**Automated immunohistochemistry stainer, benchtop**

**Who and why**
- Buyers are diagnostics suppliers who place the machine, with their own reagents, in hospital pathology labs.
- Hand staining ties up a technician all day and varies from slide to slide.

**What it must do**
- Bake, dewax, retrieve antigen, stain and counterstain 36 glass slides, each by its own protocol.
- Take ISO 8037 slides, 75 to 76 x 25 to 26 x 1 mm.
- Hold at least 36 reagents of 25 mL.
- Use no more than 150 µL of reagent a dose.
- Finish 36 slides with ten reagents each in under 4 hours.
- Heat each slide separately, with heaters up to 101 °C; no slide may dry in a 60-minute retrieval.
- Let staff change one batch of 12 while the others incubate.
- Draw three bulk liquids from outside containers, and keep hazardous waste apart from the rest.

**Where it stands**
- Lab bench: at most 1,200 mm wide and 800 mm deep when shut, and 150 kg.
- It must open under a cupboard 1,300 mm above the bench.
- 230 V mains, 900 W.
- Steam, salt buffer, alcohol and dewaxing liquid are everyday spills.

**Safety and care**
- IEC 61010-1. Nothing driven may move where a hand can reach it.
- Whatever touches the reagent on a slide can be washed or changed without tools.

**Business**
- 200 machines a year.
- Works cost at most 12,000 dollars.
- We are a sheet-metal and plastics shop that assembles instruments by hand. No single tool may cost over 20,000 dollars.

**Design reasoning**

**Fitting 36 slides on an 800 mm bench**

Every slide needs its own heater, cover and drive, which together take a cell of 47 x 133 mm. A carousel is the obvious layout. With 36 cells at 47 mm, its inner circle has a radius of 36 x 47 / 2π = 269 mm. Adding a 131 mm module makes it 800 mm across before it has a case, and one batch cannot leave without stopping the rest.

I choose three drawers of twelve slides, four across and three deep. The reagents cannot stand behind them: three rows take 399 mm and a ten-bottle rack 391 mm, which leaves nothing for pumps. So four racks stand beside the drawers. Three bays of 217 mm and four lanes of 50 mm make 851 mm, and the case comes to 1,050 mm.

**Keeping a hot slide wet**

One lid per drawer would uncover eleven hot slides to dose the twelfth, so each slide gets its own hinged cover. Its plate stands on pips 0.1 mm above the glass. The wetted land is about 1,025 mm², which makes 103 µL, and some 25 µL more lies under the seal's lip. The silicone seal has a slit port, through which a probe tops up the film while the cover stays shut. I estimate a loss of 2 µL a minute, made up every five minutes.

Each cover has a 28 mm stepper and a worm drive. Pressing the plate with 3.5 N at 45 mm takes 0.16 N m. The motor gives 0.09 x 24 x 0.32 = 0.7 N m at standstill, and I rate the drive at 0.3. The worm's lead angle is 3.6 degrees, under a friction angle of about 7, so the cover holds without current. A direct drive would hold 36 motors at 5.5 W each, which is 198 W. With 540 W of heaters that overloads a 600 W supply.

The 15 W foil heater sits under an extruded aluminium plate. Plate and slide store about 17 J/K, so an 80 K rise takes some 90 s before losses. The module's board never powers motor and heater together.

**Reaching everything from one side**

A portal with a front rail would put that rail across the opening where hands reach in. I use one beam at the rear and a cantilevered arm. The price is leverage: about 4 kg of arm, 180 mm ahead of the front rail, lifts the rear rail with 40 x 180 / 84 = 86 N. The rails' screws pull on square nuts in T-slots of the beam. The nuts also follow the rails' hole pitch, which tapped holes 920 mm apart would not.

X travels 840 mm and Y 360 mm. The front probe covers y 100 to 460 and reaches the first bottle at 102. The rear probe, 45 mm behind, reaches all 36 ports.

With half of the 4 hours left for pipetting, 360 doses get 20 s each. Three full X moves at 500 mm/s and three dips of 120 mm at 200 mm/s take about 9 s, plus suction and rinsing. Accelerating 4 kg at 3 m/s² needs 12 N, and guides and chain add some friction. The X drive is rated at 60 N: its 1.3 N m motor on a 9.55 mm pulley radius gives 136 N at standstill. Y moves under 1 kg with 35 N.

Each probe hangs on a hollow stainless rack of 8 mm, with its tube inside. A lead screw would need a guide rod beside it. The pinion drive gives 9 N against 1.2 N of weight and 2.3 N from a friction plunger, which holds the rod up without power. Raised, the needle's tip is 8 mm above the highest open cover.

**Opening under a cupboard**

Hinged at the case's rear edge, the hood would rise to about 1,350 mm. I hinge it at y 492, where the roof steps down, and it opens 75 degrees to 1,170 mm. Two 200 N struts act 73 mm from the hinge, so they give 29 N m against about 16 from an 8.5 kg hood. Shut, the hood rests on the fascia with about 40 N.

Coded switches on hood and drawers, and contacts in the drawers' latches, cut the power of gantry and syringes. Heaters stay on, so the other batches go on incubating while one drawer is out. The controller holds that drawer's bolt until its own heaters are off and all twelve thermistors read under 45 °C, and keeps them off while it is out, or hands would meet hot slides. The hood can open on hot slides too, so a hot-surface sign on the front of the upper housing warns of them. The probes stand still while a drawer is out, so a hot slide in another loses about 20 µL of its 128 in a ten-minute change.

**A frame under 150 kg**

The base plate is 10 mm aluminium and weighs about 16 kg. In steel it would weigh 48 kg and take the machine to about 167 kg. The chassis's walls and frames are 1.5 or 2 mm steel, laser-cut, bent and powder-coated. Serrated washers bond most of the painted panels to the base plate. Six of them, under the heads of the upper wall's screws, bond that wall through the side frames, or a fault could leave it live.

**Where moulds pay**

Module parts run to 7,200 a year and bottles to 8,000, so most of the plastic pieces among them are injection-moulded, with draft and even walls. PPSU and glass-filled PPS take the heat. The cheeks are some 700 mm across, and a mould for one would break the tool limit. They are pressure-formed in 4 mm ABS with 3 degrees of draft, then routed. Drawer fronts are milled from sheet. Beam, arm and heater plate are extrusions. Guides, belts, motors, runners, pumps, valves and supplies are bought.

**Liquids and wires that move**

A selector takes buffer from an inner tank or one of three bulk liquids from couplings on the left side. Two pumps send two waste streams to their own couplings. The syringe pumps stand in a stainless tray, whose tall wall keeps spray off the main board. Energy chains serve the arm and the drawers. Inside the arm, hoses and leads form a flat band that rolls with the head.

**Building and serving it**

The base plate comes first, then dividers, pan, pumps, supplies and bay wall. Beam, arm, front, sides and upper housing follow, then the skin, the drawers and the hood. Each module is built on the bench and held by six screws. The cover plate slides out by its tab without tools, and the arm's covers come off sideways under the open hood.

**Check against the brief**

- Slides and batches: met, 36 in three drawers. The heater takes widths of 25 to 26 mm, and clip and hooks take lengths of 75 to 76. Each slide has its own heater and cover for its own protocol; the staining itself is to be tested.
- Reagents: met, 40 bottles of about 30 mL.
- Dose: not shown yet. The nominal film takes 128 µL, but 0.02 mm more height uses up the other 22, so the flatness of moulded plate and slide has to be measured before release.
- Four-hour run: to be tested. The 20 s a dose leave out the rear probe's emptying and top-ups, so a full schedule has to be worked out first.
- Heating to 101 °C and a wet slide for 60 minutes: to be tested. So are PPSU, PVC, ABS and the acrylic hood under alcohol and dewaxing liquid, paint and aluminium under steam and salt buffer, and the ABS gear caps beside the heaters. Alcohol can craze acrylic, and aromatic solvents dissolve ABS, so a resistant coat or another plastic has to be chosen for hood, skin, reagent racks and gear caps.
- Bulk liquids: met, three inlets.
- Waste kept apart: missed. There are two pumps and two outlets, but both streams pass the same troughs and valve manifold, where remnants can mix. After hazardous liquid from a trough or the wash well, the controller therefore sends all waste to the hazardous outlet until that vessel, its hose and the manifold are rinsed. The need stays missed until a test has set the rinse volume, which fills that container sooner.
- Width and depth: met, 1,063 mm over couplings and inlet, and 711 mm over the racks' handles.
- Cupboard: met, 1,170 mm.
- Mass: met, 135 kg.
- Power: not shown yet. The drawers, heaters and boards together, draw 3 x 7.6 A x 24 V = 547 W, and the motion supply gives at most 200 W. At an assumed 88% efficiency that is 849 W; the supplies' data sheets must confirm at least 83%, and more if the heaters' tolerance adds load.
- Guarding of moving parts: missed in two places. No switch tells that a reagent rack is out, so fingers can reach through its opening to moving probes. Each lane needs a switch that stops the gantry when its rack is drawn. The drawers' switches are 50 mm long, as much as a lane is wide, so a smaller one, its place and the effect of the next rack's magnet on it have to be worked out. The slide covers' motors share the heaters' supply, which no guard switch cuts, so a cover could move under a hand. Stalled at 0.7 N m, its front edge, 82 mm from the axis, pushes with about 8.5 N. These motors need a line of their own, cut by the guard switches: one more core in each drawer's feed cable, since the energy chain has no room to widen. The covers must then leave the case ajar; the angle that still frees a slide has to be worked out.
- IEC 61010-1: missed as long as hands can reach moving parts. With this put right, the machine is still to be tested.
- Cleaning without tools: met. The cover plate comes out with its seal, and the wash well rinses the probes.
- Works cost and tool prices: not costed. Quotes must show at most 12,000 dollars a machine and 20,000 a tool.

Some weak spots stay open. The two Z home switches have no lock nuts and can work loose, so each needs one. On the drawer board the bus and level-switch plugs are alike, and on the main board the syringe plug matches sensor plugs, so their leads carry labels. Labels don't prevent a swap: these plugs need different keys or pole counts. The worm's press fit is heavy, so the motor has a rear shaft end that stands on an anvil during pressing.

**Hands and mixed waste**

Two changes to the guarding asked for above are not in the model that follows: the lanes' switches, and the cover motors' own line with covers that stay ajar. Both hold up its release, and so does the test of the rinse volume, since each protects whoever runs or empties the machine.

design.py (build123d, millimetres) builds the pieces and their assembly, and ends with product, the parts list, where each made piece names the folder of its shop programs. Its other words: bodies: what moves as one, the first standing still; joins: how the copies of a body hold; joints: a tree, each at 0 in the pose drawn; stops: copies that meet at the end of a range; loops: pins that close a linkage; couples: gears, screws, belts and cables; followers: pushed along until they touch; springs: their two ends; cables: drawn only; order: each copy with the way it comes from, and how far; show: about six seconds of the product at work; yearly: how many are made in a year; spec: the ratings, loads, sizes and flows of such a product; drives: what moves each axis; tools: tool points with their payload. Part 1 of 6:

FILE: design.py
import math
from functools import cache

from build123d import *


def both(half, middle=0):
    return middle - half, middle + half


def grid(us, vs):
    return [(u, v) for v in vs for u in us]


def row(first, pitch, count):
    return [first + k * pitch for k in range(count)]


def polar(radius, degrees, centre=(0, 0)):
    return centre[0] + radius * math.cos(math.radians(degrees)), centre[1] + radius * math.sin(math.radians(degrees))


# ---------------------------------------------------------------- standard sizes
PITCH = {2.5: 0.45, 3: 0.5, 4: 0.7, 5: 0.8, 6: 1, 8: 1.25}
CLEAR = {2.5: 2.9, 3: 3.4, 4: 4.5, 5: 5.5, 6: 6.6, 8: 9}
SUNK_HEAD = 2.24  # ISO 10642 head over thread diameter
HEADS = {  # head diameter, head height, key
    "ISO4762": {2.5: (4.5, 2.5, 2), 3: (5.5, 3, 2.5), 4: (7, 4, 3), 5: (8.5, 5, 4), 6: (10, 6, 5)},
    "ISO7380": {2.5: (4.7, 1.5, 1.5), 3: (5.7, 1.65, 2), 4: (7.6, 2.2, 2.5), 5: (9.5, 2.75, 3)},
    "ISO10642": {3: (6.72, 0, 2), 4: (8.96, 0, 2.5)},
    "ISO4026": {3: (3, 0, 1.5), 4: (4, 0, 2)},
}
CLINCH = {3: (4.2, 6.3, 1.5), 4: (5.4, 7.9, 2)}  # self-clinching nuts: hole, body, height
INSERT, WASHER_T = 4, 0.8  # heat-set insert M3 x 4, as long as it is wide
MOTORS = {  # NEMA 11, 14, 17 and 23 faces: side, length, hole square, thread, pilot, shaft, shaft length
    11: (28, 40, 23, 2.5, 22, 5, 15),
    14: (35, 20, 26, 3, 22, 4, 14),
    17: (42, 38, 31, 3, 22, 5, 20),
    23: (57, 76, 47.14, 4, 38.1, 6.35, 27),
}
MOTOR_PILOT, MOTOR_TAP, ROTOR_DEPTH, SHAFT_FLAT = 1.6, 5, 16, 0.5
REAR_SHAFT = 5  # the cover motor's shaft stands on the anvil with this end while the worm is pressed on, so that its bearings take no force
UNIT_FOOT, UNIT_EAR, UNIT_TAP = 3, 6, 8  # the foot of a bought unit: its thickness, and how far it reaches past its screws
CHAIN_WALL, CHAIN_FOOT = 1.5, (20, 4)
GUARD_PART, GUARD_SEAT, GUARD_SLOTS, GUARD_ADJUST = (50, 13, 14), 9, grid(both(11), [0]), 3  # a coded switch or its magnet
SPACER_T = 6  # it keeps steel out of the magnet's field
PRESSURE = math.radians(20)
DRAFT, PIN_DRAFT = 1, 0.6
SLIDE = (25.4, 76, 1)  # ISO 8037 microscope slide

# ---------------------------------------------------------------- staining module: origin on the motor's axis, at the underside of the base
BASE_X, BASE_Y, BASE_H, BASE_WALL = both(22), (-108, 23), 8, 2
BASE_SCREWS = grid(both(17), (-103.5, -55, 19.5))
BASE_BOSS = 5.6
MOTOR_HOLE = MOTORS[11][2] / 2
FRONT_MOTOR_SCREWS, REAR_MOTOR_SCREWS = (grid(both(MOTOR_HOLE), [y]) for y in both(MOTOR_HOLE))
HEATER_X, HEATER_Y, HEATER_Z = both(14), (-90, -25.8), (9, 12)  # the slide's label end overhangs it, so that two fingers pick it up
HEATER_WINDOW, HEATER_LIP = (both(10.5), (-86, -30)), 0.7
HEATER_BED = (1.2, 0.4)  # a groove round the window for the silicone that seals it
HEATER_POSTS, STAKE_D, STAKE_PROUD, STAKE_HEAD = grid(both(15.4), (-70, -42)), 2.7, 2.2, (4.4, 0.8)  # staked over the heater's lips
SLIDE_Y = -64
SLIDE_TOP = HEATER_Z[1] + SLIDE[2]
SLIDE_ENDS, SLIDE_CATCH = (SLIDE_Y - SLIDE[1] / 2 - 0.1, SLIDE_Y + SLIDE[1] / 2 + 0.3), 2  # between clip and hooks, which reach over a slide of 75 to 76
SLIDE_HOOKS, SLIDE_HOOK, SLIDE_HOOK_Z = both(12.5), 3, (11, SLIDE_TOP + 0.3, 15)  # on the gear housing: their foot, underside and top
CLIP_FINGERS, CLIP_FINGER, CLIP_T, CLIP_Z, CLIP_BLADE = both(11.5), 4, 1.1, (9.4, 19.5), 2.4
CLIP_POSTS, CLIP_PAD, CLIP_HUB = grid(both(4), [-96]), (15, 7, 1.4), 4  # staked under the label
GUTTER_END, GUTTER_WALL, GUTTER_H, GUTTER_FALL = -20.8, 1.1, 2.5, 0.9
DRAIN, SPOUT, SPOUT_END = (0, -23.85), (5.7, 3.6), -8  # the spout's outside and bore
DRAIN_TUBE, DRAIN_END, DRAIN_HOLE = (8, 1), -78, 16  # diameter and wall; it hangs free in a wide hole of the trough's lid
CARD_X, CARD_Y, CARD_H, BOARD_T = 12.8, (-100, -30), 42, 1.6
CARD_FORKS, CARD_RIB = (CARD_Y[0] + 5, CARD_Y[1] - 5), (2.2, 2.2, -12)  # the rib's width, thickness and lower end
MODULE_PLUGS = {"motor": (9, 6), "in": (42, 6), "out": (60.5, 6), "heater": (35, 33)}
WORM_MODULE, WORM_D, WORM_Z, WORM_PLAY = 0.5, 8, (12.5, 21), 0.03
WORM_LEAD = math.pi * WORM_MODULE
WHEEL_TEETH, WHEEL_WIDTH, WHEEL_HUB, WHEEL_BORE = 24, 5, 7, 4.5
WHEEL_HELIX = math.atan(WORM_MODULE / WORM_D)
COVER_AXIS = (-(WORM_D + WORM_MODULE * WHEEL_TEETH) / 2, 18)
COVER_OPEN, JOURNALS, JOURNAL_PLAY, SHAFT_HEAD = 60, {-1: 4, 1: 5}, 0.15, (6.5, 1)  # the shaft's left and right ends
HOUSING_X, HOUSING_Y, HOUSING_TOP, HOUSING_WALL = both(16.8), (-20.5, 16), 25, 2
HOUSING_NOTCH = 18  # height of the seats of its screws
TRUNNION_X, TRUNNION_Y, TRUNNION_TOP = (14.3, HOUSING_X[1]), both(6, COVER_AXIS[0]), 22.5  # the cover's bearings, on the base
CAP_WINDOW, CAP_X, CAP_Y, CAP_H, CAP_WALL = (both(10), (-18, -2)), both(12), (-19.8, -0.2), 5, 1.15
CAP_ARMS, CAP_ARM, CAP_CATCH, CAP_BARB = both(5.4, sum(CAP_Y) / 2), 3, 19, 0.3
PRY_NOTCH = (both(3), (-1, 3), (HOUSING_TOP, HOUSING_TOP - 0.8))
FRAME_X, FRAME_Y, FRAME_Z = both(16.2), (-84, -25), (16.5, 19.5)
FRAME_LUG, FRAME_ARM, FRAME_EYE, FRAME_WINDOW = (16.9, 20.1), 5, 9, (both(6.5), (-78, -28.3))
STUDS, STUD_HEAD, STUD_H, STUD_DISC = grid(both(10.8), (-71, -40)), 7, 1.5, (4.4, 0.5)
RINGS, RING = grid(both(11.3), (-79, -32.5)), (3, 1.4, 0.4)  # outside, inside, depth
COVER_MAGNET, COVER_MAGNET_AT = (5, 3), STUDS[-1]  # the module board senses it
HOOKS, HOOK, HOOK_Z = grid(both(14), (-78.5, -33.8)), (1.4, 4.5), (13, 14.1)  # the lips that the cover plate slides in
HORN_T, HORN_BARB, HORN_END = 1.2, 0.35, -92
FILM = 0.1  # the liquid between slide and cover plate: 103 microlitres, and 25 more under the seal's lip
PLATE_X, PLATE_Y, PLATE_Z = both(12.9), (-84.5, -26.5), (SLIDE_TOP + 1, 15.4)
PLATE_FLANGE, PLATE_PARTING, TAB_X, TAB_Y, TAB_TOP = 1.6, 14.3, both(14.8), (-89.5, -84.1), 18
PLATE_RIBS, PLATE_RIB = row(-73, 6, 7), 1.2
PORT_Y, PORT_D, PORT_MOUTH, PORT_BOSS, PORT_TOP, PORT_FLANGE = -32, 4.4, 4.4, 5.6, 17.5, (8, 0.7)
PORT_WEB, PORT_SLIT = 2, (1.2, 0.05)  # the web joins the nipple to the seal; the slit opens under the probe's pressure or suction
SEAL_VENTS, SEAL_VENT = grid(both(11.3), [-74.5]), (3, 1)  # air leaves and enters the chamber at its far end
PLATE_PIPS = grid(both(9.5), (-78, -38))  # they stand on the slide and set the film
LAND = [(-10.3, -80.5, 2), (10.3, -80.5, 2), (10.3, -29.3, 8), (-10.3, -29.3, 8)]
SEAL_ROOT, SEAL_GROOVE = 0.6, 0.3
SEAL_WIDTH, SEAL_LIP, SEAL_SLOPE, SEAL_SQUEEZE = 1.6, 0.55, 14, 0.15

# ---------------------------------------------------------------- case: x from the middle, y from the fascia, z from the bench
X_OUT, X_IN, DEPTH, BOTTOM, SILL = 525, 478, 683, 16, 330
SKIN, EDGE_R, SKIN_DRAFT = 4, 25, 3
ROOF, ROOF_SLOPE, PEAK_Y, SHOULDER = 655, 8, 478, (570, 676)
ROOF_RISE = math.tan(math.radians(ROOF_SLOPE))
CHIN = (30, 66)  # the front leans in under the drawers
SIDE = [(0, CHIN[1], 30), (CHIN[0], BOTTOM, 30), (DEPTH, BOTTOM, 40), (DEPTH, SHOULDER[1], 50), (*SHOULDER, 60), (PEAK_Y, ROOF + PEAK_Y * ROOF_RISE, 60), (0, ROOF, 55)]
WINDOW = [(46, 320, 16), (150, 320, 40), (492, 672, 24), (46, 609, 34)]
WINDOW_LAP, WINDOW_T, FRAME_WINDOW_INSET = 9, 4, 14
FASCIA_DEPTH, SILL_DEPTH, SILL_R, SEAM, NOTCH_R, SOCKET_R = 22, 45, 7, 0.5, 1.6, 3.2
SEAM_Z, FASCIA_RIM = SILL - SILL_R - 1, FASCIA_DEPTH - 0.3
BAY_PITCH = 217
BAYS = row(-98, BAY_PITCH, 3)
BAY_OPENING, BAY_Z, OPENING_R = 196, (74, 254), 10
RECESS_WIDTH, RECESS_Z, RECESS_R, RECESS_DEPTH = 3 * BAY_PITCH + 6, (68, 263), 19, 1  # round the row of drawers
LANE_PITCH = 50
LANES = row(-404, LANE_PITCH, 4)
LANE_MIDDLE = sum(LANES) / 4
RACK_OPENING, DOOR_Z, RACK_TOP = both(101, LANE_MIDDLE), (66, 186), 258
SERVICE_OPENING, DOOR_BOSSES = (both(80, LANE_MIDDLE), (76, 172)), grid(both(90, LANE_MIDDLE), (82, 170))
POWER_BUTTON, LAMP_Z, LAMP = (-468, 282), 288, (36, 14)
BUTTON_DEPTH, BUTTON_ROOM = 40, 15  # with its contact blocks and terminals; the frames keep this far from its axis
VENTS, VENT, VENT_LEAN = grid(row(-120, 9, 60), [50]), (17, 3), -45
BOSS_D = 14
FASCIA_BOSSES = grid((-456, BAYS[0] + BAY_PITCH / 2, BAYS[1] + BAY_PITCH / 2, 456), [110]) + grid((-190, 120, 456), [300]) + [(-456, 230)]
CHEEK_BOSSES = [(90, 250), (340, 250), (470, 560), (610, 600), (645, 260)]
INLET, INLET_SIZE = (630, 120), (28, 58)
COUPLING_PORT = (545, 615), (110, 205)
*COUPLINGS, FLOAT_SOCKET = grid(both(14, 580), row(130, 28, 3))  # three bulk liquids, two waste streams, and the float switches of their five containers
DATA_SOCKET, DATA_SIZE = (520, 100), (26, 24)
SIDE_VENT, SIDE_VENT_SIZE = (425, 185), (70, 7)
PANEL_BOARD, PANEL_Y = (200, 30), 12
PANEL_HOLES, PANEL_PLUG = grid(both(LANE_PITCH, PANEL_BOARD[0] / 2), [PANEL_BOARD[1] / 2]), (6, PANEL_BOARD[1] / 2)
PANEL_ORIGIN = (LANE_MIDDLE - PANEL_BOARD[0] / 2, LAMP_Z - PANEL_BOARD[1] / 2)
PANEL_POSTS = [(PANEL_ORIGIN[0] + u, PANEL_ORIGIN[1] + v) for u, v in PANEL_HOLES]

# ---------------------------------------------------------------- chassis
SHEET, THIN = 2, 1.5
FLOOR_Y, FLOOR_Z = (27, 675), (66, 76)
FLOOR = FLOOR_Z[1]
FLOOR_MIDDLE = sum(FLOOR_Z) / 2
WALL_X = X_IN - 2 * SHEET  # where the bend of an end flange begins
FLANGE = 22
PAN_Y, PAN_END, PAN_SCREWS = (80, 652), 44, grid((-440, -160, 160, 440), (68, 664))
FEET, FOOT, FOOT_STUD, FOOT_POST = grid(both(430), (115, 595)), (40, 7), 45, 17
LOCK_NUT = (13, 4)
FLOOR_SIDE_SCREWS = grid((70, 250, 450, 640), [FLOOR_MIDDLE])
FRONT_FLOOR_SCREWS = grid((-400, -130, 150, 420), [38])
FRONT_SIDE_SCREWS = grid([FASCIA_DEPTH + 14], (140, 309))
AIR_INLETS, AIR_INLET = grid(BAYS, [120]), (42, 68)
DECK_TOP, DIVIDER_Y, DIVIDER_WIDTH = 195, (48, 518), 20
DIVIDERS = row(BAYS[0] - BAY_PITCH / 2, BAY_PITCH, 4)
DIVIDER_SCREWS = grid([1], (54, 360, 490))
BAY_WALL_X, BAY_WALL_Y, BAY_WALL_TOP = (-216, 440), 570, 293
BAY_WALL_SCREWS = grid((-180, 20, 230, 425), [BAY_WALL_Y + 14])
FAN, FAN_DEPTH, FAN_Z, FAN_HOLE_SQUARE = 80, 25, 152, 71.5
FANS = grid([x - 10 for x in BAYS], [FAN_Z])
FAN_HOLES = grid(both(FAN_HOLE_SQUARE / 2), both(FAN_HOLE_SQUARE / 2))
FAN_SCREWS = [(x + u, z + v) for x, z in FANS for u, v in FAN_HOLES]
LATCH_X, LATCH_Y, LATCH_Z, LATCH_SIDE = 66, 555, (144, 194), 30
LATCH_SCREWS, BOLT_D, BOLT_LENGTH, BOLT_STROKE = grid([LATCH_X], (156, 182)), 8, 28, 7
STRIKER_Z, STRIKER_WIDTH, STRIKER_SCREWS = (116, 142), 26, grid(both(7, LATCH_X), [123])
STRIKER_SLOT, STRIKER_NOSE = (14, 12), 6  # the bolt drops in with 3 to spare at each side and 4 in front, and bears on the slot's rear edge
DRAWER_GUARD = (0, 102)  # a coded switch on the bay wall meets a magnet on the drawer across 3
EJECTOR, EJECTOR_STROKE, EJECTOR_PIN, EJECTOR_HEAD = (LATCH_X, 104), 21, (8, 70), (14, 3)  # ISO 2341 pin
EJECTOR_BUSH, EJECTOR_FLANGE, EJECTOR_CLIP = (12, 16), (16, 2), (12, 6, 0.7)  # ISO 2795 bush, DIN 6799 clip
SPRING_D, SPRING_WIRE, SPRING_COILS, SPRING_FREE = 12, 0.8, 14, 86  # 9.8 N on the bolted drawer, and 6.4 N at the end of the stroke
DRAWER_CABLE, DRAWER_DRAIN = (-75, 160), (-72, 106)
BAY_CABLE, BAY_DRAIN, FAN_LEAD, LATCH_LEAD = (-100, 97), (-80, 97), (-64, 172), (LATCH_X + 27, 176)
CHAINS = {"drawer": (18, 11, 38), "X": (23, 12, 28)}  # energy chains, each rolling in an upright loop: width, height, bend radius
DRAWER_CHAIN_X, DRAWER_CHAIN_BEND, DRAWER_CHAIN_END = -105.5, 72, 315  # it lies in the channel of the divider on the drawer's left
DRAWER_CHAIN_Z = both(CHAINS["drawer"][2], FLOOR + SHEET + CHAINS["drawer"][1] / 2 + CHAINS["drawer"][2])  # the middles of its strands
CHAIN_END, CHAIN_END_SCREWS = (12, 4), grid(both(6, -74), [140])  # the last link's length, and its lug's thickness
GROMMET, SMALL_GROMMET, ANCHOR, BAY_ANCHOR = 18, 10, (19, 19, 6), (DRAWER_CHAIN_X, 529)
X_CHAIN_Y, X_CHAIN_BEND, X_CHAIN_END, X_CHAIN_TOWED = 647, 434, 20, -26  # it lies behind the beam; its towed end from the arm's middle
UPPER_Y, UPPER_Z, UPPER_LEAN = 520, (475, 613, 668), 15
UPPER_SIDE_SCREWS = grid([UPPER_Y + 14], (500, 590))
HOT_SIGN = (BAYS[1], 545), 60, 0.3  # on the upper wall's front: its place, side and thickness
SHELF_FLANGE_Y = (606, 654)  # the side frames carry the shelf's rear corners, so that the duct under it hangs plumb
SHELF_SIDE_SCREWS = grid([sum(SHELF_FLANGE_Y) / 2], [UPPER_Z[0] + 14])
SHELF = UPPER_Z[0] + SHEET
SHELF_PORT, HOSE_PORT, FRONT_PORT = ((-70, 140), 661), (204, 335), (-452, 285)
DUCT_X, DUCT_Y, DUCT_BOTTOM, DUCT_FLANGE = both(450), 663.5, 335, 16
TRAY_X, TRAY_Y, TRAY_Z, TRAY_TOPS = (-6, 455), (630, 661.5), 283, (318, 295)
TRAY_SCREWS = grid(row(10, 215, 3), [311])
X_CHAIN_Z = both(CHAINS["X"][2], TRAY_Z + CHAINS["X"][1] / 2 + CHAINS["X"][2])
WET_X, WET_Y, WET_WALL, WET_PORT = (200, 440), (524, 660), 15, (600, 640)  # the tray under the syringe pumps holds 0.4 litres
WET_TOP = [(WET_Y[0] + 4.5, UPPER_Z[1]), (WET_Y[0] + 19, UPPER_Z[2] - 2), (WET_Y[1] - 15, UPPER_Z[2] - 2), (WET_Y[1] - 4.5, UPPER_Z[2] - 12)]  # its left wall follows the housing
WET_FLOOR, WET_SENSOR, BUBBLE_SENSOR, RELIEF_VALVE = SHELF + SHEET, (330, 585), (640, 507), (10, 22, 7)
HINGE_BEAM = ((482, 522), (669, 694))
HINGE_BEAM_SCREWS = grid(both(11, sum(HINGE_BEAM[0]) / 2), [sum(HINGE_BEAM[1]) / 2])
ROOF_SCREWS = grid((-440, -150, 150, 440), [508])
REAR_Y, REAR_TOP, ROOF_END = FLOOR_Y[1], 625, 603
REAR_FLANGE_Z, REAR_SIDE_SCREWS = (150, 590), grid(both(X_IN - 12), (170, 380, 560))
REAR_FLOOR_SCREWS, REAR_ROOF_SCREWS = (grid((-420, -140, 140, 420), [z]) for z in (FLOOR_MIDDLE, 614))
REAR_VENTS, REAR_VENT = grid(row(-190, 20, 31), [270]) + grid(row(-130, 20, 28), [140]) + grid(row(-300, 20, 31), [545]), (6, 70)
SHIELD_X, SHIELD_Y, SHIELD_ROOF, SHIELD_LIP = (-150, 438), 618, (218, 221), 11
SHIELD_SCREWS, SHIELD_PORT = grid((-120, 100, 350), [SHIELD_Y - 12]), (150, 195)
ON_SHIELD = {  # place, size and screws
    "Heater supply": ((305, 150), (218, 105, 41), grid(both(116), both(40))),
    "Motion supply": ((-5, 150), (215, 115, 30), grid(both(115), both(40))),
    "Fuse block": ((SHIELD_PORT[0], 135), (44, 50, 34), grid([0], both(32))),
}
EARTH_STUD, STUD_LENGTH, LUG_T, LUG_LENGTH, LUG_BARREL = (645, 175), 12, 0.8, 14, 4
PUMPS, PUMP, PUMP_SCREWS, PUMP_PORTS = grid(row(LANES[0] + 15, 60, 3), [385]), (40, 90, 60), grid([0], both(52)), grid(both(9), [-26])
BUFFER_TANK, TANK_GRIP, TANK_OUTLET = (both(70, LANE_MIDDLE), (46, 226), (FLOOR, 150)), 18, (LANE_MIDDLE + 39, 95)
DOCK_Y, DOCK_TOP, DOCK_WINGS = BUFFER_TANK[1][1] + 4, 128, (140, (86, 112))
DOCK_SCREWS, TANK_SENSOR, LEAK_SENSOR, SENSOR = grid((LANE_MIDDLE - 50, LANE_MIDDLE + 10), [DOCK_Y + 15]), (LANE_MIDDLE - 20, 100), (LANE_MIDDLE - 95, 385), (20, 14, 8)
SYRINGES, SYRINGE_BODY, SYRINGE_SCREWS = grid((275, 375), [612]), (45, 80, 130), grid(both(29), [0])
SYRINGE_Y, SYRINGE_STROKE, ROTARY_VALVE = -54, 30, (30, 112)  # the valve's diameter and height
SYRINGE_BORE = 6.5  # 1 mL in a stroke
RELAY_AT, RELAY, RELAY_SCREWS = (-340, 600), (23, 99, 114), grid(both(18), [0])
SELECTOR_AT, MANIFOLD_AT = grid([LANE_MIDDLE], (300, 478))
MANIFOLD, MANIFOLD_SCREWS, VALVES = (120, 36, 24), grid(both(67), [0]), row(-39, 26, 4)
MAIN_BOARD, MAIN_ORIGIN, STANDOFF, STANDOFF_D = (260, 110), (-290, 545), 10, 4.2
MAIN_HOLES = grid((5, 100, 200, MAIN_BOARD[0] - 5), (5, MAIN_BOARD[1] - 5))
MAIN_PLUGS = {
    **dict(zip(("X", "Y", "Z1", "Z2", "selector", "relay", "power"), grid((22, 44, 66, 88, 122, 156, 214), [100]))),
    **dict(zip(("X home", "Y home", "X steps", "reader", "pumps", "valves", "bay 1", "bay 2", "bay 3", "floats", "wet bay"), grid((20, 34, 52, 76, 115, 132, 150, 168, 186, 218, 240), [9]))),
    **{"Z home": (86, 42), "tank": (104, 55), "syringes": (138, 58)},
    **dict(zip(("panel", "button", "display", "bus", "host"), grid([8], (24, 44, 64)) + grid([252], (40, 60)))),
}
MAIN_POSTS = [(MAIN_ORIGIN[0] + u, MAIN_ORIGIN[1] + v) for u, v in MAIN_HOLES]

# ---------------------------------------------------------------- hood, as it lies when shut
HOOD_AXIS, HOOD_OPEN = (492, 712), 75
PANE_X, PANE_T, PANE_R, PANE_CORNER = 497, 5, 60, 25
HOOD_FRONT, HOOD_ROOF, PANE_BOTTOM, PANE_REAR = -2, ROOF + 6, 312, 490
BAR, SIDE_BAR_X, BAR_BOTTOM, BAR_REAR = 20, (450, 466), 332.5, 477
HOOD_CORNER = (HOOD_FRONT, HOOD_ROOF + HOOD_FRONT * ROOF_RISE)
BAR_END = (BAR_REAR, HOOD_ROOF + BAR_REAR * ROOF_RISE)
FRONT_BAR = (HOOD_FRONT + BAR / 2, BAR_BOTTOM + BAR / 2)
REAR_BAR = polar(BAR / math.sqrt(2), ROOF_SLOPE - 135, BAR_END)
BUMPERS, BUMPER = grid(both(345), [12]), (10, 3)
DISPLAY_AT, DISPLAY = (405, 358), (146, 44)
HINGES, HINGE_WIDTH, HINGE_TONGUE, HINGE_R, HINGE_LEAF = both(355), 102, 60, 8, 5
HINGE_FOOT_Y, HINGE_SHOULDER, HINGE_SCREWS = 474, 699, both(35)
HOOD_GUARD_X, HOOD_MAGNET_Z, HOOD_SWITCH_Z = -400, 339, 321  # one over the other across a gap of 5, where the switch closes surely up to 8
HOOD_GUARD_Y = HOOD_FRONT + BAR + 2 * SPACER_T
HOOD_MAGNET_SCREWS, HOOD_SWITCH_SCREWS = ([(HOOD_GUARD_X + u, z) for u, _ in GUARD_SLOTS] for z in (HOOD_MAGNET_Z, HOOD_SWITCH_Z))
SILL_NOTCH = both(35, HOOD_GUARD_X)  # here a plastic holder stands in for the steel sill
STRUT_TOP, STRUT_BOTTOM = (266, 652), (425, 677)
STRUT_TOP_OPEN = polar(math.dist(STRUT_TOP, HOOD_AXIS), math.degrees(math.atan2(STRUT_TOP[1] - HOOD_AXIS[1], STRUT_TOP[0] - HOOD_AXIS[0])) - HOOD_OPEN, HOOD_AXIS)
STRUT_LENGTH = math.dist(STRUT_TOP_OPEN, STRUT_BOTTOM)
STRUT_TUBE, STRUT_TUBE_D, STRUT_ROD_D, STRUT_EYE, STRUT_EYE_WIDTH, PIVOT_D = (18, 138), 15, 6, 14, 8, 6
PIVOT_LENGTH = STRUT_EYE_WIDTH + 0.4
STRUT_PLATE_T = 5
STRUT_PLATE_SCREWS = [(y, HOOD_ROOF + y * ROOF_RISE - BAR / 2) for y in both(14, STRUT_TOP[0])]
STRUT_BLOCK_SCREWS = grid([STRUT_BOTTOM[0]], both(17, STRUT_BOTTOM[1]))

# ---------------------------------------------------------------- drawer: x from its middle, y from the back of its front panel
DRAWER_SHUT, DRAWER_TRAVEL, DRAWER_LENGTH, DRAWER_HALF = -2, 460, 535, 95
OVERTRAVEL = 2  # from where the bolt holds it on to the runners' stops
DRAWER_Z, MODULE_DECK = (89, 200), 188
DRAWER_FLOOR, DECK_UNDER = DRAWER_Z[0] + SHEET, MODULE_DECK - SHEET
MODULE_PITCH = (47, 133)
MODULES = grid(row(-1.5 * MODULE_PITCH[0], MODULE_PITCH[0], 4), row(195, MODULE_PITCH[1], 3))
DECK_HALF, DECK_SKIRT = DRAWER_HALF - SHEET - 0.2, 14
END_HALF = DECK_HALF - 2 * SHEET - 0.3
END_SCREWS = grid(both(40), [13])
FRONT_T, FRONT_HALF, FRONT_Z, FRONT_R, FRONT_BLEND, FLAP_TOP = 8, BAY_PITCH / 2 - SEAM, (70, 197), 16, 3, 258
FRONT_SCREWS, DRAWER_BUTTON, DRAWER_BUTTON_SIZE = grid(both(78), (132, 168)), (66, 110), (38, 20)
FLAP_AXIS, FLAP_HINGE, FLAP_LEAF, FLAP_SCREWS = (3.2, FRONT_Z[1]), 180, 2, grid(both(20), [FRONT_Z[1] + 15])
RUNNERS, RUNNER_WIDTH, RUNNER_INNER, RUNNER_WING = both(70), 45, 20, 36
RUNNER_Y, RUNNER_END = (30, DRAWER_LENGTH + DRAWER_SHUT + OVERTRAVEL + 4), 4
RUNNER_FLOOR_SCREWS, RUNNER_DRAWER_SCREWS = (120, 290, 490), (40, 70, 480)
TROUGH, TROUGH_WALL, TROUGH_FALL, TROUGH_LID = (both(90), (155, 448)), 1.6, 2.5, 3  # its floor falls to the rear
TROUGH_POSTS, TROUGH_POST, SUCTION, TROUGH_SENSOR = grid(both(82), (TROUGH[1][0] - 7, TROUGH[1][1] + 7)), 25, (-46, 432), (0, 420)
TROUGH_RIM, TROUGH_GLUE = DRAWER_Z[0] + TROUGH_POST, 0.1
PAN_VENTS = grid(row(-36, 12, 7), [53])
DRAWER_BOARD, DRAWER_BOARD_ORIGIN = (120, 56), (-60, 452)
DRAWER_BOARD_HOLES = grid((5, DRAWER_BOARD[0] - 5), (5, DRAWER_BOARD[1] - 5))
DRAWER_POSTS = [(DRAWER_BOARD_ORIGIN[0] + u, DRAWER_BOARD_ORIGIN[1] + v) for u, v in DRAWER_BOARD_HOLES]
DRAWER_PLUGS = {"power": (20, 44), "bus": (40, 48), "button": (100, 48), "level": (62, 50), **dict(enumerate(grid((19, 52, 76, 100), [7])))}
END_VENTS = grid(row(-44, 11, 7), [150])

# ---------------------------------------------------------------- reagent bay; a rack's x is from its middle, its z from its underside
BED_X, BED_Y, BED_Z, LANE_FLOOR = both(105, LANE_MIDDLE), (30, 514), (176, 192), 188
PILLARS, PILLAR_FLATS = grid(both(88, LANE_MIDDLE), (50, 492)), 10
RACK_HALF, RACK_Y, RACK_H, RACK_WALL, RACK_DRAFT = 23, (46, 437), 56, 2.4, 0.6
HANDLE_HALF, HANDLE_Y, HANDLE_Z, HANDLE_WINDOW = 16, -28, (12, 38), (both(8), (-22, 0))
BOTTLE_PITCH = 35
BOTTLES = row(102, BOTTLE_PITCH, 10)
BOTTLE, BOTTLE_WALL, BOTTLE_Z, BOTTLE_TIP, NECK_X = (38, 29), 1.2, (4, 36), 10, 8
LID, LID_T, NECK_D, NECK_H = (44, 34), 1.6, 13, 8
NECK_RIBS, NECK_RIB = 16, (1, 0.5)  # their width and height
FIN, BOTTLE_TAG, TAG_AT = 1.6, (6, 3, 12), (-11, 9)
KEY_RIB = (-9.5, -4, 20)  # its end, middle and height: it stops a bottle that is turned round
RACK_MAGNET, LANE_MAGNET, MAGNET_Z = (10, 3), (10, 6), 11  # they face each other across 0.5
STOP_X, STOP_Y, STOP_H = both(90, LANE_MIDDLE), (RACK_Y[1] + 0.5, RACK_Y[1] + 0.5 + LANE_MAGNET[1]), 15
STOP_SCREWS = grid(both(LANE_PITCH, LANE_MIDDLE), [sum(STOP_Y) / 2])
MIXER, MIXER_WELL = (both(60, -342), (444, 510), (BED_Z[1], 248)), (52, 54, 12)
MIXER_WELLS = grid(both(MIXER_WELL[0] / 2 + 2, sum(MIXER[0]) / 2), [sum(MIXER[1]) / 2])
VIALS, VIAL = [(x + u, 459) for x, _ in MIXER_WELLS for u in both(11)], (14, 38, 16)  # diameter, depth and cone
WASHER, WASH_WELLS = (both(15, -262), (444, 512), (BED_Z[1], 246)), (456, 501)
STATION_SCREWS = grid(both(40, sum(MIXER[0]) / 2), [476]) + grid([sum(WASHER[0]) / 2], (471, 486))
TAG_BOARD, TAG_ORIGIN = (190, 366), (LANE_MIDDLE + TAG_AT[0] + 95, 66)  # it hangs face down under the bed
TAG_HOLES = grid((TAG_BOARD[0] / 2 - LANE_PITCH - 8, TAG_BOARD[0] / 2 + LANE_PITCH + 8), (6, 193, TAG_BOARD[1] - 6))
TAG_PLUG = (TAG_HOLES[0][0] + 2, TAG_BOARD[1] - 26)
TAG_SCREWS = [(TAG_ORIGIN[0] - u, TAG_ORIGIN[1] + v) for u, v in TAG_HOLES]

# ---------------------------------------------------------------- X axis
ARM_X, X_RANGE = 421, (-826, 14)
BEAM_X, BEAM_Y, BEAM_Z, BEAM_CELL, BEAM_WALL, BEAM_PLATE = both(476), (520, 630), (295, 340), 26, 3, 6
BEAM_MIDDLE = sum(BEAM_Y) / 2
X_RAILS = (BEAM_Y[0] + BEAM_CELL / 2, BEAM_Y[1] - BEAM_CELL / 2)
GUIDES = {  # MGN15C and MGN12H: rail width, height, hole pitch, length; block width, length, top, hole pattern
    "X": (15, 10, 40, 940, 32, 42, 16, (20, 25)),
    "Y": (12, 8, 25, 425, 27, 45, 13, (20, 20)),
}
RAIL_SEAT, BLOCK_TAP, DATUM = 4.5, 4, 2  # a lip of the extrusion sets each axis's leading rail straight
RAIL_NUT = (5.5, 2.4)  # JIS B 1163 square nut M3: it slides in a T-slot of the beam to wherever its rail's hole lies
T_WALL, T_NECK, T_ROOM, T_CORNER = 1.8, 3.5, (6.3, 3.7), 0.4  # that slot's lips and floor, its width between the lips, and its room for the nut
POSTS, POST_T, POST_FLANGE = (-385, 441), 6, 34
POST_SCREWS = grid([23], X_RAILS)
X_MOTOR, X_IDLER, X_BELT_Z, X_TENSION = -445, 461, (306, 321), 5  # the motor slides by X_TENSION to tighten the belt
BELTS = {"X": (60, 9.2, 1.25, 15), "Y": (40, 6.15, 0.65, 6)}  # HTD 3M and GT2 on 20 teeth: mm a turn, pulley radius, the belt's back, its width
BELT_TEETH = {"X": (3, 2.1, 1.2), "Y": (2, 1.2, 0.8)}
PULLEY_SCREWS = {"X": (4, 5), "Y": (3, 3)}  # set screws, which end under the roots of the teeth
PULLEY_FLANGE, PULLEY_RIM = 1.2, 2.8
X_MOTOR_SCREWS = grid(both(MOTORS[23][2] / 2, X_MOTOR), both(MOTORS[23][2] / 2, BEAM_MIDDLE))
GUARD_X, GUARD_Z, GUARD_SCREWS = (-476, -276), (252, 334), grid((-456, -296), [318])
X_SENSOR = (-470, -446), (BEAM_Y[1], BEAM_Y[1] + 8), (312, 342)
X_SENSOR_SCREWS = grid((-464, -452), [328])
CARRIAGE_X, CARRIAGE_Y, CARRIAGE_Z = (-68, 34), (515, 660), (BEAM_Z[1] + GUIDES["X"][6], 368)
X_BLOCKS = grid((-44, 12), X_RAILS)
X_BLOCK_SCREWS = [(x + u, y + v) for x, y in X_BLOCKS for u, v in grid(*(both(side / 2) for side in GUIDES["X"][7]))]
X_STRAND = (BEAM_MIDDLE - sum(BELTS["X"][1:3]), BEAM_MIDDLE - BELTS["X"][1])
X_CLAMP, X_JAW_T = (both(12, -8), (X_STRAND[0] - 12, X_STRAND[1])), 4  # the carriage meets its buffers before the jaw meets a pulley
X_CLAMP_MIDDLE, JAW_ACCESS = sum(X_CLAMP[0]) / 2, 8
X_CLAMP_SCREWS, X_JAW_SCREWS = grid(both(6, X_CLAMP_MIDDLE), [X_CLAMP[1][0] + 6]), grid(both(6, X_CLAMP_MIDDLE), [X_BELT_Z[1] + 5])

# ---------------------------------------------------------------- arm: x from its middle, z from its underside
ARM_HALF, ARM_H, ARM_Y, SPINE_T, CAP_T = 31, 78, (82, 660), 6, 4
SPINE_LEFT, SPINE_TOP, SPINE_FACE = THIN - ARM_HALF, ARM_H - THIN, ARM_HALF - SPINE_T
SPINE_SCREWS, ROOF_X = grid((-22, 6), (572, 648)), 11  # the roof's right side belongs to the spine
LEDGE_X, LEDGE_Z, LEDGE_LIP = (13, 28), (40, 41.5), (1.2, 4)  # a trough for the band of cables and hoses that rolls with the head
BAND_X, BAND_LINE, BAND_WIDTH, BAND_TOP = 20.5, 2, 12, 73.8  # its loop has a radius of 7.8 diameters
SADDLE, SADDLE_SEAT, TIE, TIE_AT = ((-5, 10), both(4.8), (0, 14.5)), 5, (2.5, 0.8), 6.5  # a tie straps each end of the band to a saddle
BAND_RISE = SADDLE[1][1] + BAND_LINE / 2
ARM_SADDLE, HEAD_SADDLE = (570, 52), (10, BAND_TOP - BAND_RISE)
DOWELS, DOWEL = grid([-7], (533, 648)), (6, 16)  # they square the arm to the carriage
DOWEL_SLOT = (DOWEL[0] + 0.03, DOWEL[0] + 4)  # width and length: the front dowel places the arm, and the rear one, in this slot, only sets its angle
ROD_X, ROD_PITCH, HEAD_Y, Y_RANGE = 5, 45, 108, (-8, 352)
ARM_SLOT_Y, FLOOR_SLOT_X, ROOF_SLOT = (90, 515), (-13, 13), 12
Y_RAIL_Y, Y_RAIL_Z = 95, 25
ARM_SIDE_SCREWS = grid((100, 300, 500), [SPINE_T / 2])
ARM_CAP_SCREWS = grid([ARM_HALF - SPINE_T / 2], (12, 34))
Y_PULLEY_Z, Y_MOTOR_Y, Y_IDLER_Y, Y_BELT_X = 28, 610, 93, (-16, -10)
IDLER_LUG = ((-25, -19), (ARM_Y[0], Y_IDLER_Y + 6), both(8, Y_PULLEY_Z))
BRACKET_X, BRACKET_T, BRACKET, BRACKET_Y = -27, 3, (30, 45), both(24, Y_MOTOR_Y)
BRACKET_SCREWS, BRACKET_WASHER = grid([-4], both(17, Y_MOTOR_Y)), (12, 1.6)
Y_MOTOR_SCREWS = grid(both(MOTORS[17][2] / 2, Y_MOTOR_Y), both(MOTORS[17][2] / 2, Y_PULLEY_Z))
ROOT_COVER, ROOT_WALL = ((CARRIAGE_X[0], -ARM_HALF), (CARRIAGE_Y[0] + 5, CARRIAGE_Y[1]), (0, 66)), 2
ROOT_TAB, ROOT_SCREWS = ((CARRIAGE_X[0], -39), (CARRIAGE_Y[0] - 3, CARRIAGE_Y[0]), (-11, 5)), grid((-63, -44), [-6])  # screwed from the front
TOW_X, TOW_LEG, TOW_SCREWS = (-40, -20), 2, grid([-35.5], both(6, X_CHAIN_Y))  # the chain's end bracket under the carriage
ARM_PORT_X, ARM_PORT_Y, ARM_PORT_Z = -50, both(11, X_CHAIN_Y - 0.5), ARM_SADDLE[1] + BAND_RISE  # the cables rise through the carriage
Y_SENSOR, Y_SENSOR_SCREWS = ((SPINE_FACE - 8, SPINE_FACE), (506.5, 534.5), (31.5, 39)), grid((513.5, 527.5), [35.25])  # 1.5 behind the steel guide block

# ---------------------------------------------------------------- head: y from the front rod
GUIDE_X, GUIDE_Y, GUIDE_Z = (-2, SPINE_FACE - GUIDES["Y"][6]), (-14, 76), (9, 73)
Y_OVERRUN = 0.5  # then the rod guide meets a pin in the arm's floor, before the guide block reaches the home switch
Y_STOP = (ROD_X, HEAD_Y + Y_RANGE[1] + Y_OVERRUN + GUIDE_Y[1] + DOWEL[0] / 2)
RODS = grid([ROD_X], (0, ROD_PITCH))
ROD_D, ROD_BORE, ROD_Z, ROD_TEETH, Z_RANGE = 8, 3, (-27, 196), (-20, 64), (-95, 25)
ROD_FLAT = (3, -8)  # over the axis, and its upper end, which the home switch finds
RACK_MODULE, PINION_TEETH, PINION_WIDTH, PINION_Z, RACK_PLAY = 0.5, 20, 7, 56.5, 0.06
RACK_PITCH, PINION_R = math.pi * RACK_MODULE, RACK_MODULE * PINION_TEETH / 2
PINIONS = [(y + ROD_D / 2 - RACK_MODULE + PINION_R, PINION_Z) for _, y in RODS]
MOTOR_PLATE_X, MOTOR_PLATE_TOP = (GUIDE_X[0] - 3, GUIDE_X[0]), 75
Z_MOTOR_SCREWS = [(y + u, z + v) for y, z in PINIONS for u, v in grid(*[both(MOTORS[14][2] / 2)] * 2)]
GUIDE_SCREWS = grid(both(GUIDES["Y"][7][0] / 2, ROD_PITCH / 2), both(GUIDES["Y"][7][1] / 2, Y_RAIL_Z))
Y_STRAND = (Y_PULLEY_Z - sum(BELTS["Y"][1:3]), Y_PULLEY_Z - BELTS["Y"][1])
Y_CLAMP, Y_CLAMP_SCREWS = ((Y_BELT_X[0], MOTOR_PLATE_X[0]), (54, 74), (10, 32)), grid([64], (14.5, 27.5))
Z_PLUNGERS, Z_SENSORS, HEAD_PORT, HEAD_PORT_D = [(y, 33) for _, y in RODS], [(y, 15) for _, y in RODS], (31, 64), 9
PLUNGER_LENGTH, Z_SENSOR_LENGTH, Z_SENSOR_GAP, Z_SENSOR_PITCH = 9, 23, 0.7, 0.5
ROD_HEAD, ROD_HEAD_Z, TUBE_GUIDE_Z, TUBE_GUIDE_REACH, TUBE_GUIDE_R = 20, (175, 218), 243, 64, 16  # at the top of Z they pass under the shut hood's struts
TUBE_GUIDE_START, LEAD_Z = ROD_Z[1] + 4, ROD_Z[1] + 2
LEVEL_BOARD, LEVEL_ORIGIN = (19, 41), (-9.5, ROD_HEAD_Z[0] + 1)  # on the right side of each rod head, clear of the upper wall
LEVEL_HOLES, LEVEL_PORT, LEVEL_PLUGS = [(3.5, 4), (15.5, 37)], (-LEVEL_ORIGIN[0], LEAD_Z - LEVEL_ORIGIN[1]), {"head": (6, 35), "probe": (15, 4)}
LEVEL_SCREWS = [(LEVEL_ORIGIN[0] + u, LEVEL_ORIGIN[1] + v) for u, v in LEVEL_HOLES]
HOLDER_D, HOLDER_Z, HOLDER_ROOM, HOLDER_SCREW_Z = 13, (ROD_Z[0] - 14, ROD_Z[0] + 10), 5, ROD_Z[0] + 5
PROBE_TIP, PROBE_D, PROBE_THREAD, PROBE_SPIGOT = -107, 1.6, 6, 6
READER, READER_SCREWS = ((-32, -4), (-30, -7), (-46, -6)), grid([-19], (-36, -16))
READER_FOOT, READER_FOOT_SCREWS = (9, 36), grid([ROD_X + 1], (18, 27))


# ---------------------------------------------------------------- features that the pieces share
CUT, KEEP = Mode.SUBTRACT, Mode.INTERSECT
WAY = {"X": (1, 0, 0), "Y": (0, 1, 0), "Z": (0, 0, 1)}


def across(axis, at):
    """The sketch plane square to an axis. Its two coordinates are the other two axes, in the order x, y, z."""
    return {"X": Plane.YZ.offset(at), "Y": Plane.XZ.offset(-at), "Z": Plane.XY.offset(at)}[axis]


def outline(corners):
    """A sketch through the corners (u, v); a third number rounds that corner."""
    with BuildSketch() as sketch:
        with BuildLine():
            Polyline(*[c[:2] for c in corners], close=True)
        make_face()
        for u, v, radius in (c for c in corners if len(c) > 2 and c[2]):
            fillet(sketch.vertices().sort_by_distance((u, v, 0))[0], radius)
    return sketch.sketch


def inset(corners, distance):
    """The same outline, moved inward by the distance."""
    with BuildSketch() as sketch:
        add(outline(corners))
        if distance:
            offset(amount=-distance)
    return sketch.sketch


def oblongs(centres, width, height, radius=0, turn=0):
    """A sketch of like rectangles, with round corners or round ends."""
    with BuildSketch() as sketch:
        with Locations(*centres):
            if 2 * radius >= min(width, height):
                SlotOverall(max(width, height), min(width, height), rotation=turn + 90 * (height > width))
            elif radius:
                RectangleRounded(width, height, radius, rotation=turn)
            else:
                Rectangle(width, height, rotation=turn)
    return sketch.sketch


def pad(axis, span, sketch, mode=Mode.ADD, draft=0):
    """Extrudes a sketch along an axis from span[0] to span[1]; with draft it narrows on the way."""
    way = Vector(WAY[axis]) * math.copysign(1, span[1] - span[0])
    faces = [f if f.normal_at().dot(way) > 0 else -f for f in (across(axis, span[0]) * sketch).faces()]
    extrude(faces, amount=abs(span[1] - span[0]), dir=way, taper=draft, mode=mode)


def block(x, y, z, mode=Mode.ADD, radius=0, axis="Z", draft=0):
    """A rectangle extruded along an axis, between the limits x, y and z."""
    span, u, v = {"X": (x, y, z), "Y": (y, x, z), "Z": (z, x, y)}[axis]
    pad(axis, span, oblongs([(sum(u) / 2, sum(v) / 2)], abs(u[1] - u[0]), abs(v[1] - v[0]), radius), mode, draft)


def boss(axis, span, centres, diameter, mode=Mode.ADD, draft=0):
    with BuildSketch() as sketch:
        with Locations(*centres):
            Circle(diameter / 2)
    pad(axis, span, sketch.sketch, mode, draft)


def drill(axis, span, centres, diameter):
    boss(axis, span, centres, diameter, CUT)


def tap(axis, span, centres, size):
    """Blind tapped holes from span[0] to span[1]; the tap drill runs three pitches further."""
    drill(axis, span, centres, size)
    drill(axis, (span[0], span[1] + math.copysign(3 * PITCH[size], span[1] - span[0])), centres, size - PITCH[size])


def countersink(axis, span, centres, size):
    """Clearance holes with the seat of an ISO 10642 head at span[0]."""
    drill(axis, span, centres, CLEAR[size])
    head = SUNK_HEAD * size
    boss(axis, (span[0], span[0] + math.copysign((head - size) / 2, span[1] - span[0])), centres, head, CUT, draft=45)


def folded(corners, thickness, radius=None):
    """The section of a bent sheet whose left face runs through the corners; the metal lies to the right of them."""
    radius, points = radius or thickness, [Vector(c[:2]) for c in corners]
    ways = [(b - a).normalized() for a, b in zip(points, points[1:])]
    left, right = [], []
    for k, point in enumerate(points):
        before, after = ways[max(k - 1, 0)], ways[min(k, len(ways) - 1)]
        inner = corners[k][2] if len(corners[k]) > 2 else radius
        turn = before.cross(after).Z
        radii = (0, 0) if abs(turn) < 1e-9 else (inner, inner + thickness) if turn > 0 else (inner + thickness, inner)
        other = point + (before + after).cross(Vector(0, 0, 1)) * thickness / (1 + before.dot(after))
        left.append((point.X, point.Y, radii[0]))
        right.append((other.X, other.Y, radii[1]))
    return outline(left + right[::-1])


def gear(module, teeth, backlash, turn=0):
    """The sketch of an involute spur gear of 20 degrees, with a tooth at the angle turn."""
    pitch = module * teeth / 2
    base, root, tip = pitch * math.cos(PRESSURE), pitch - 1.25 * module, pitch + module

    def half(radius):
        angle = math.acos(min(base / radius, 1))
        return math.degrees((math.pi * module / 2 - backlash) / (2 * pitch) + math.tan(PRESSURE) - PRESSURE - math.tan(angle) + angle)

    flank = [max(base, root), pitch, tip]
    with BuildSketch() as sketch:
        with BuildLine():
            for middle in row(turn, 360 / teeth, teeth):
                rise, fall = ([polar(r, middle + side * half(r)) for r in flank] for side in (-1, 1))
                ThreePointArc(*rise)
                Line(rise[-1], fall[-1])
                ThreePointArc(*fall)
                following = middle + 360 / teeth - half(flank[0])
                floor = [polar(root, middle + half(flank[0])), polar(root, following)]
                Polyline(*([fall[0], *floor, polar(base, following)] if base > root else floor))
        make_face()
    return sketch.sketch

@cache
def make_screw(name):
    """A standard screw: the face that bears on the work lies at z = 0, and the shank points down."""
    kind, size = name.split()
    d, length = map(float, size.lstrip("M").split("x"))
    head, height, key = HEADS[kind][d]
    with BuildPart() as screw:
        boss("Z", (0, -length), [(0, 0)], d)
        if kind == "ISO10642":
            boss("Z", (0, (d - head) / 2), [(0, 0)], head, draft=45)
        elif height:
            boss("Z", (0, height), [(0, 0)], head)
            if kind != "ISO4762":
                chamfer(screw.edges().sort_by(Axis.Z)[-1], 0.55 * height)
        with BuildSketch(Plane.XY.offset(height)):
            RegularPolygon(key / 2, 6, major_radius=False)
        extrude(amount=-0.5 * d, mode=CUT)
    return screw.part


@cache
def make_motor_case(size, double_shaft=False):
    """A hybrid stepper, its face at z = 0 and its shaft along +z."""
    side, length, holes, thread, pilot, shaft, _ = MOTORS[size]
    with BuildPart() as case:
        block(both(side / 2), both(side / 2), (-length, 0))
        chamfer(case.edges().filter_by(Axis.Z), side / 14)
        boss("Z", (0, MOTOR_PILOT), [(0, 0)], pilot)
        drill("Z", (MOTOR_PILOT, -length if double_shaft else -ROTOR_DEPTH), [(0, 0)], shaft + 0.1)
        drill("Z", (0, -MOTOR_TAP), grid(both(holes / 2), both(holes / 2)), thread)
    return case.part


@cache
def make_motor_shaft(size, flat=False, double_shaft=False):
    _, length, *_, shaft, reach = MOTORS[size]
    with BuildPart() as rotor:
        boss("Z", (-length - REAR_SHAFT if double_shaft else 0.05 - ROTOR_DEPTH, reach), [(0, 0)], shaft)
        if flat:
            block((shaft / 2 - SHAFT_FLAT, shaft), both(shaft), (5, reach), CUT)
    return rotor.part


# ---------------------------------------------------------------- staining module
@cache
def module_base(proud=0):
    """As moulded, the posts for heater and clip stand proud. Heater, motor and the cover's shaft are all located by this one moulding."""
    under, (x0, x1), (y0, y1) = BASE_H - BASE_WALL, *HEATER_WINDOW
    with BuildPart() as base:
        block(BASE_X, BASE_Y, (0, BASE_H), radius=3, draft=DRAFT)
        block(both(BASE_X[1] - BASE_WALL), (BASE_Y[0] + BASE_WALL, BASE_Y[1] - BASE_WALL), (0, under), CUT, radius=1.5, draft=DRAFT)
        pad("Z", (under, 0), oblongs([(x + math.copysign(0.9, x), y) for x, y in BASE_SCREWS], BASE_BOSS + 1.8, BASE_BOSS, BASE_BOSS / 2), draft=DRAFT)
        gutter = (BASE_H, BASE_H + GUTTER_H)  # rinse runs off the slide, round the heater and down the spout
        rim, inside = ((both(BASE_X[1] - step), (BASE_Y[0] + step, GUTTER_END + 0.2 - step), gutter) for step in (0.2, 0.2 + GUTTER_WALL))
        block(*rim, radius=2.8)
        with BuildPart(mode=Mode.PRIVATE) as channel:  # its floor falls to the spout
            block(*inside, radius=2.8 - GUTTER_WALL)
            pad("X", BASE_X, outline([(BASE_Y[0], BASE_H), (HEATER_Y[1] - 1, BASE_H), (BASE_Y[0], BASE_H + GUTTER_FALL)]), CUT)
        add(channel.part, mode=CUT)
        drill("Z", (BASE_H, BASE_H + GUTTER_FALL), BASE_SCREWS[:4], BASE_BOSS)
        boss("Z", (under, SPOUT_END), [DRAIN], SPOUT[0] + 0.2, draft=PIN_DRAFT)
        boss("Z", (SPOUT_END, BASE_H), [DRAIN], SPOUT[1], CUT, draft=PIN_DRAFT)
        block(HEATER_X, HEATER_Y, (BASE_H, HEATER_Z[0]), radius=1)
        for step, mode in ((1.1 + HEATER_BED[0], CUT), (1.1, Mode.ADD)):
            block((x0 - step, x1 + step), (y0 - step, y1 + step), (HEATER_Z[0], HEATER_Z[0] - HEATER_BED[1]), mode, radius=2 + step)
        pad("Z", (BASE_H, CLIP_Z[0]), oblongs([(0, CLIP_POSTS[0][1])], CLIP_PAD[0] - 2, CLIP_PAD[1] - 2, CLIP_PAD[1] / 2))
        boss("Z", (BASE_H, CLIP_Z[0] + CLIP_PAD[2] + proud), CLIP_POSTS, STAKE_D, draft=PIN_DRAFT)
        boss("Z", (BASE_H, HEATER_Z[1] + HEATER_LIP + proud), HEATER_POSTS, STAKE_D, draft=PIN_DRAFT)
        for side, journal in JOURNALS.items():
            span = sorted(side * x for x in TRUNNION_X)
            block(span, TRUNNION_Y, (BASE_H, TRUNNION_TOP), draft=0.5)
            drill("X", span, [COVER_AXIS], journal + JOURNAL_PLAY)
        for y in CARD_FORKS:  # a finger in front of the board, and a rib behind it that takes the plugs' push
            front, back = both(BOARD_T / 2, CARD_X)
            block((front - 1.2, front), both(2, y), (under, under - 3))
            block((back, back + CARD_RIB[0]), both(CARD_RIB[1] / 2, y), (under, CARD_RIB[2]), draft=0.5)
        block(*HEATER_WINDOW, (HEATER_Z[0], under), CUT, radius=2)
        boss("Z", (0, BASE_H), BASE_SCREWS, CLEAR[2.5] + 0.1, CUT, draft=PIN_DRAFT)
        drill("Z", (0, BASE_H), FRONT_MOTOR_SCREWS + REAR_MOTOR_SCREWS, CLEAR[2.5])
        drill("Z", (under, BASE_H), [(0, 0)], MOTORS[11][4] + 0.2)  # NEMA 11 pilot
    return base.part


@cache
def make_module_base():
    with BuildPart() as base:
        add(module_base())
        for seat, posts in ((HEATER_Z[1] + HEATER_LIP, HEATER_POSTS), (CLIP_Z[0] + CLIP_PAD[2], CLIP_POSTS)):
            boss("Z", (seat, seat + STAKE_HEAD[1]), posts, STAKE_HEAD[0], draft=15)
    return base.part


@cache
def make_slide_clip():
    """The slide goes under the housing's hooks, and its label end is pressed past these two fingers, which give 2 N each.
    Clip and hooks hold it with over 7 N; the wet cover pulls with 1.3 N, since it peels off at 3 degrees a second before it speeds up."""
    (low, top), face, root, (width, depth, thickness) = CLIP_Z, SLIDE_ENDS[0], SLIDE_TOP + 0.1, CLIP_PAD
    back, tip, lean = face - CLIP_T, face + SLIDE_CATCH, (top - low) * math.tan(math.radians(PIN_DRAFT))
    finger = [(back, low), (face, low), (face, root), (tip, root + SLIDE_CATCH), (tip, root + SLIDE_CATCH + 0.4), (face, top), (back + lean, top)]
    middle, half = CLIP_POSTS[0][1], CLIP_FINGERS[1] + CLIP_FINGER / 2
    with BuildPart() as clip:
        pad("X", both(half), outline(finger))
        block(both(half), both(10, face), CLIP_Z, KEEP, draft=PIN_DRAFT)
        block(both(half - CLIP_FINGER), both(10, face), (top, low + CLIP_BLADE), CUT, draft=PIN_DRAFT)
        block(both(CLIP_HUB / 2), (face, middle), (low, low + thickness))
        block(both(width / 2), both(depth / 2, middle), (low, low + thickness), radius=2)
        drill("Z", (low, low + thickness), CLIP_POSTS, STAKE_D + 0.1)
    return clip.part


@cache
def make_drain_tube():
    """It is stiff, so that all twelve find their holes when the deck is lowered, and it comes out with its module."""
    (outside, wall), span = DRAIN_TUBE, (DRAIN_END, BASE_H - BASE_WALL)
    with BuildPart() as tube:
        boss("Z", span, [DRAIN], outside)
        drill("Z", span, [DRAIN], outside - 2 * wall)
    return tube.part


def heater_section():
    """Two lips guide the slide, and two grooves vent the bubbles under it."""
    low, top = HEATER_Z
    with BuildSketch() as section:
        add(oblongs([(0, (low + top + HEATER_LIP) / 2)], HEATER_X[1] - HEATER_X[0], top + HEATER_LIP - low))
        add(oblongs([(0, top + SLIDE[2] / 2)], SLIDE[0] + 0.9, SLIDE[2]), mode=CUT)  # takes slides of 25 to 26
        add(oblongs(grid(both(5), [top]), 1.2, 0.8), mode=CUT)
    return section.sketch


@cache
def make_heater_plate():
    with BuildPart() as plate:
        pad("Y", HEATER_Y, heater_section())
    return plate.part


@cache
def make_foil_heater():
    with BuildPart() as foil:
        block(both(HEATER_WINDOW[0][1] - 0.5), (HEATER_WINDOW[1][0] + 2, HEATER_WINDOW[1][1] - 2), (HEATER_Z[0], HEATER_Z[0] - 0.4))
        block(both(3), both(6, SLIDE_Y), (HEATER_Z[0] - 0.4, HEATER_Z[0] - 3))  # thermistor and thermal fuse
    return foil.part


@cache
def make_glass_slide():
    with BuildPart() as slide:
        block(both(SLIDE[0] / 2), both(SLIDE[1] / 2, SLIDE_Y), (HEATER_Z[1], SLIDE_TOP))
    return slide.part


def trunnion_notch(side):
    return sorted(side * x for x in (TRUNNION_X[0] - 0.5, TRUNNION_X[1] + 1)), (TRUNNION_Y[0] - 0.1, TRUNNION_Y[1] + 0.1), (BASE_H, TRUNNION_TOP + 0.2)


def hook_relief(x):
    """Under a hook the wall has no draft, so that the core draws out."""
    return both(SLIDE_HOOK / 2, x), (SLIDE_ENDS[1], HOUSING_Y[0] + 0.2), (BASE_H, SLIDE_HOOK_Z[0])


@cache
def make_gear_housing():
    inner_x, inner_y = both(HOUSING_X[1] - HOUSING_WALL), (HOUSING_Y[0] + HOUSING_WALL, HOUSING_Y[1] - HOUSING_WALL)
    corners = [(1.3 * x, 1.3 * y) for x, y in REAR_MOTOR_SCREWS]
    (foot, under, top), stop, root = SLIDE_HOOK_Z, SLIDE_ENDS[1], HOUSING_Y[0] + 1
    tip = stop - SLIDE_CATCH - 0.1
    with BuildPart() as hooks:  # the slide's rear end lies under them
        for x in SLIDE_HOOKS:
            block(both(SLIDE_HOOK / 2, x), (tip, root), (foot, top), draft=PIN_DRAFT)
        pad("X", HOUSING_X, outline([(tip, foot), (stop, foot), (stop, under), (tip + 0.5, under), (tip, under + 0.5)]), CUT)
    with BuildPart() as housing:
        block(HOUSING_X, HOUSING_Y, (BASE_H, HOUSING_TOP), radius=2, draft=DRAFT)
        block(inner_x, inner_y, (BASE_H, HOUSING_TOP - HOUSING_WALL), CUT, radius=1, draft=DRAFT)
        with BuildPart(mode=Mode.PRIVATE) as room:
            block(both(inner_x[1] + 1), (inner_y[0] - 1, inner_y[1] + 1), (BASE_H, HOUSING_TOP - 1))
            pad("Z", (HOUSING_TOP, HOUSING_NOTCH - HOUSING_WALL), oblongs(corners, 17, 17, 3), KEEP, draft=DRAFT)
        add(room.part)
        pad("Z", (HOUSING_NOTCH, BASE_H), oblongs([(1.05 * x, y + 0.3) for x, y in REAR_MOTOR_SCREWS], 7.4, 6.8, 1.5), draft=DRAFT)
        pad("Z", (HOUSING_TOP, HOUSING_NOTCH), oblongs(corners, 13, 13, 2), CUT, draft=DRAFT)
        boss("Z", (BASE_H, HOUSING_NOTCH), REAR_MOTOR_SCREWS, CLEAR[2.5] + 0.2, CUT, draft=PIN_DRAFT)
        ledges = oblongs(grid(both(CAP_WINDOW[0][1] + 0.8), CAP_ARMS), 1.6, CAP_ARM)
        pad("Z", (HOUSING_TOP - HOUSING_WALL, CAP_CATCH), ledges, draft=0.5)  # the cap's barbs catch under them
        block(*CAP_WINDOW, (HOUSING_TOP, HOUSING_TOP - HOUSING_WALL), CUT, radius=1)
        block(*PRY_NOTCH, CUT)
        add(hooks.part)
        for x in SLIDE_HOOKS:
            block(*hook_relief(x), CUT)
        for side in (-1, 1):  # it drops over the trunnions
            block(*trunnion_notch(side), CUT, draft=0.5)
    return housing.part
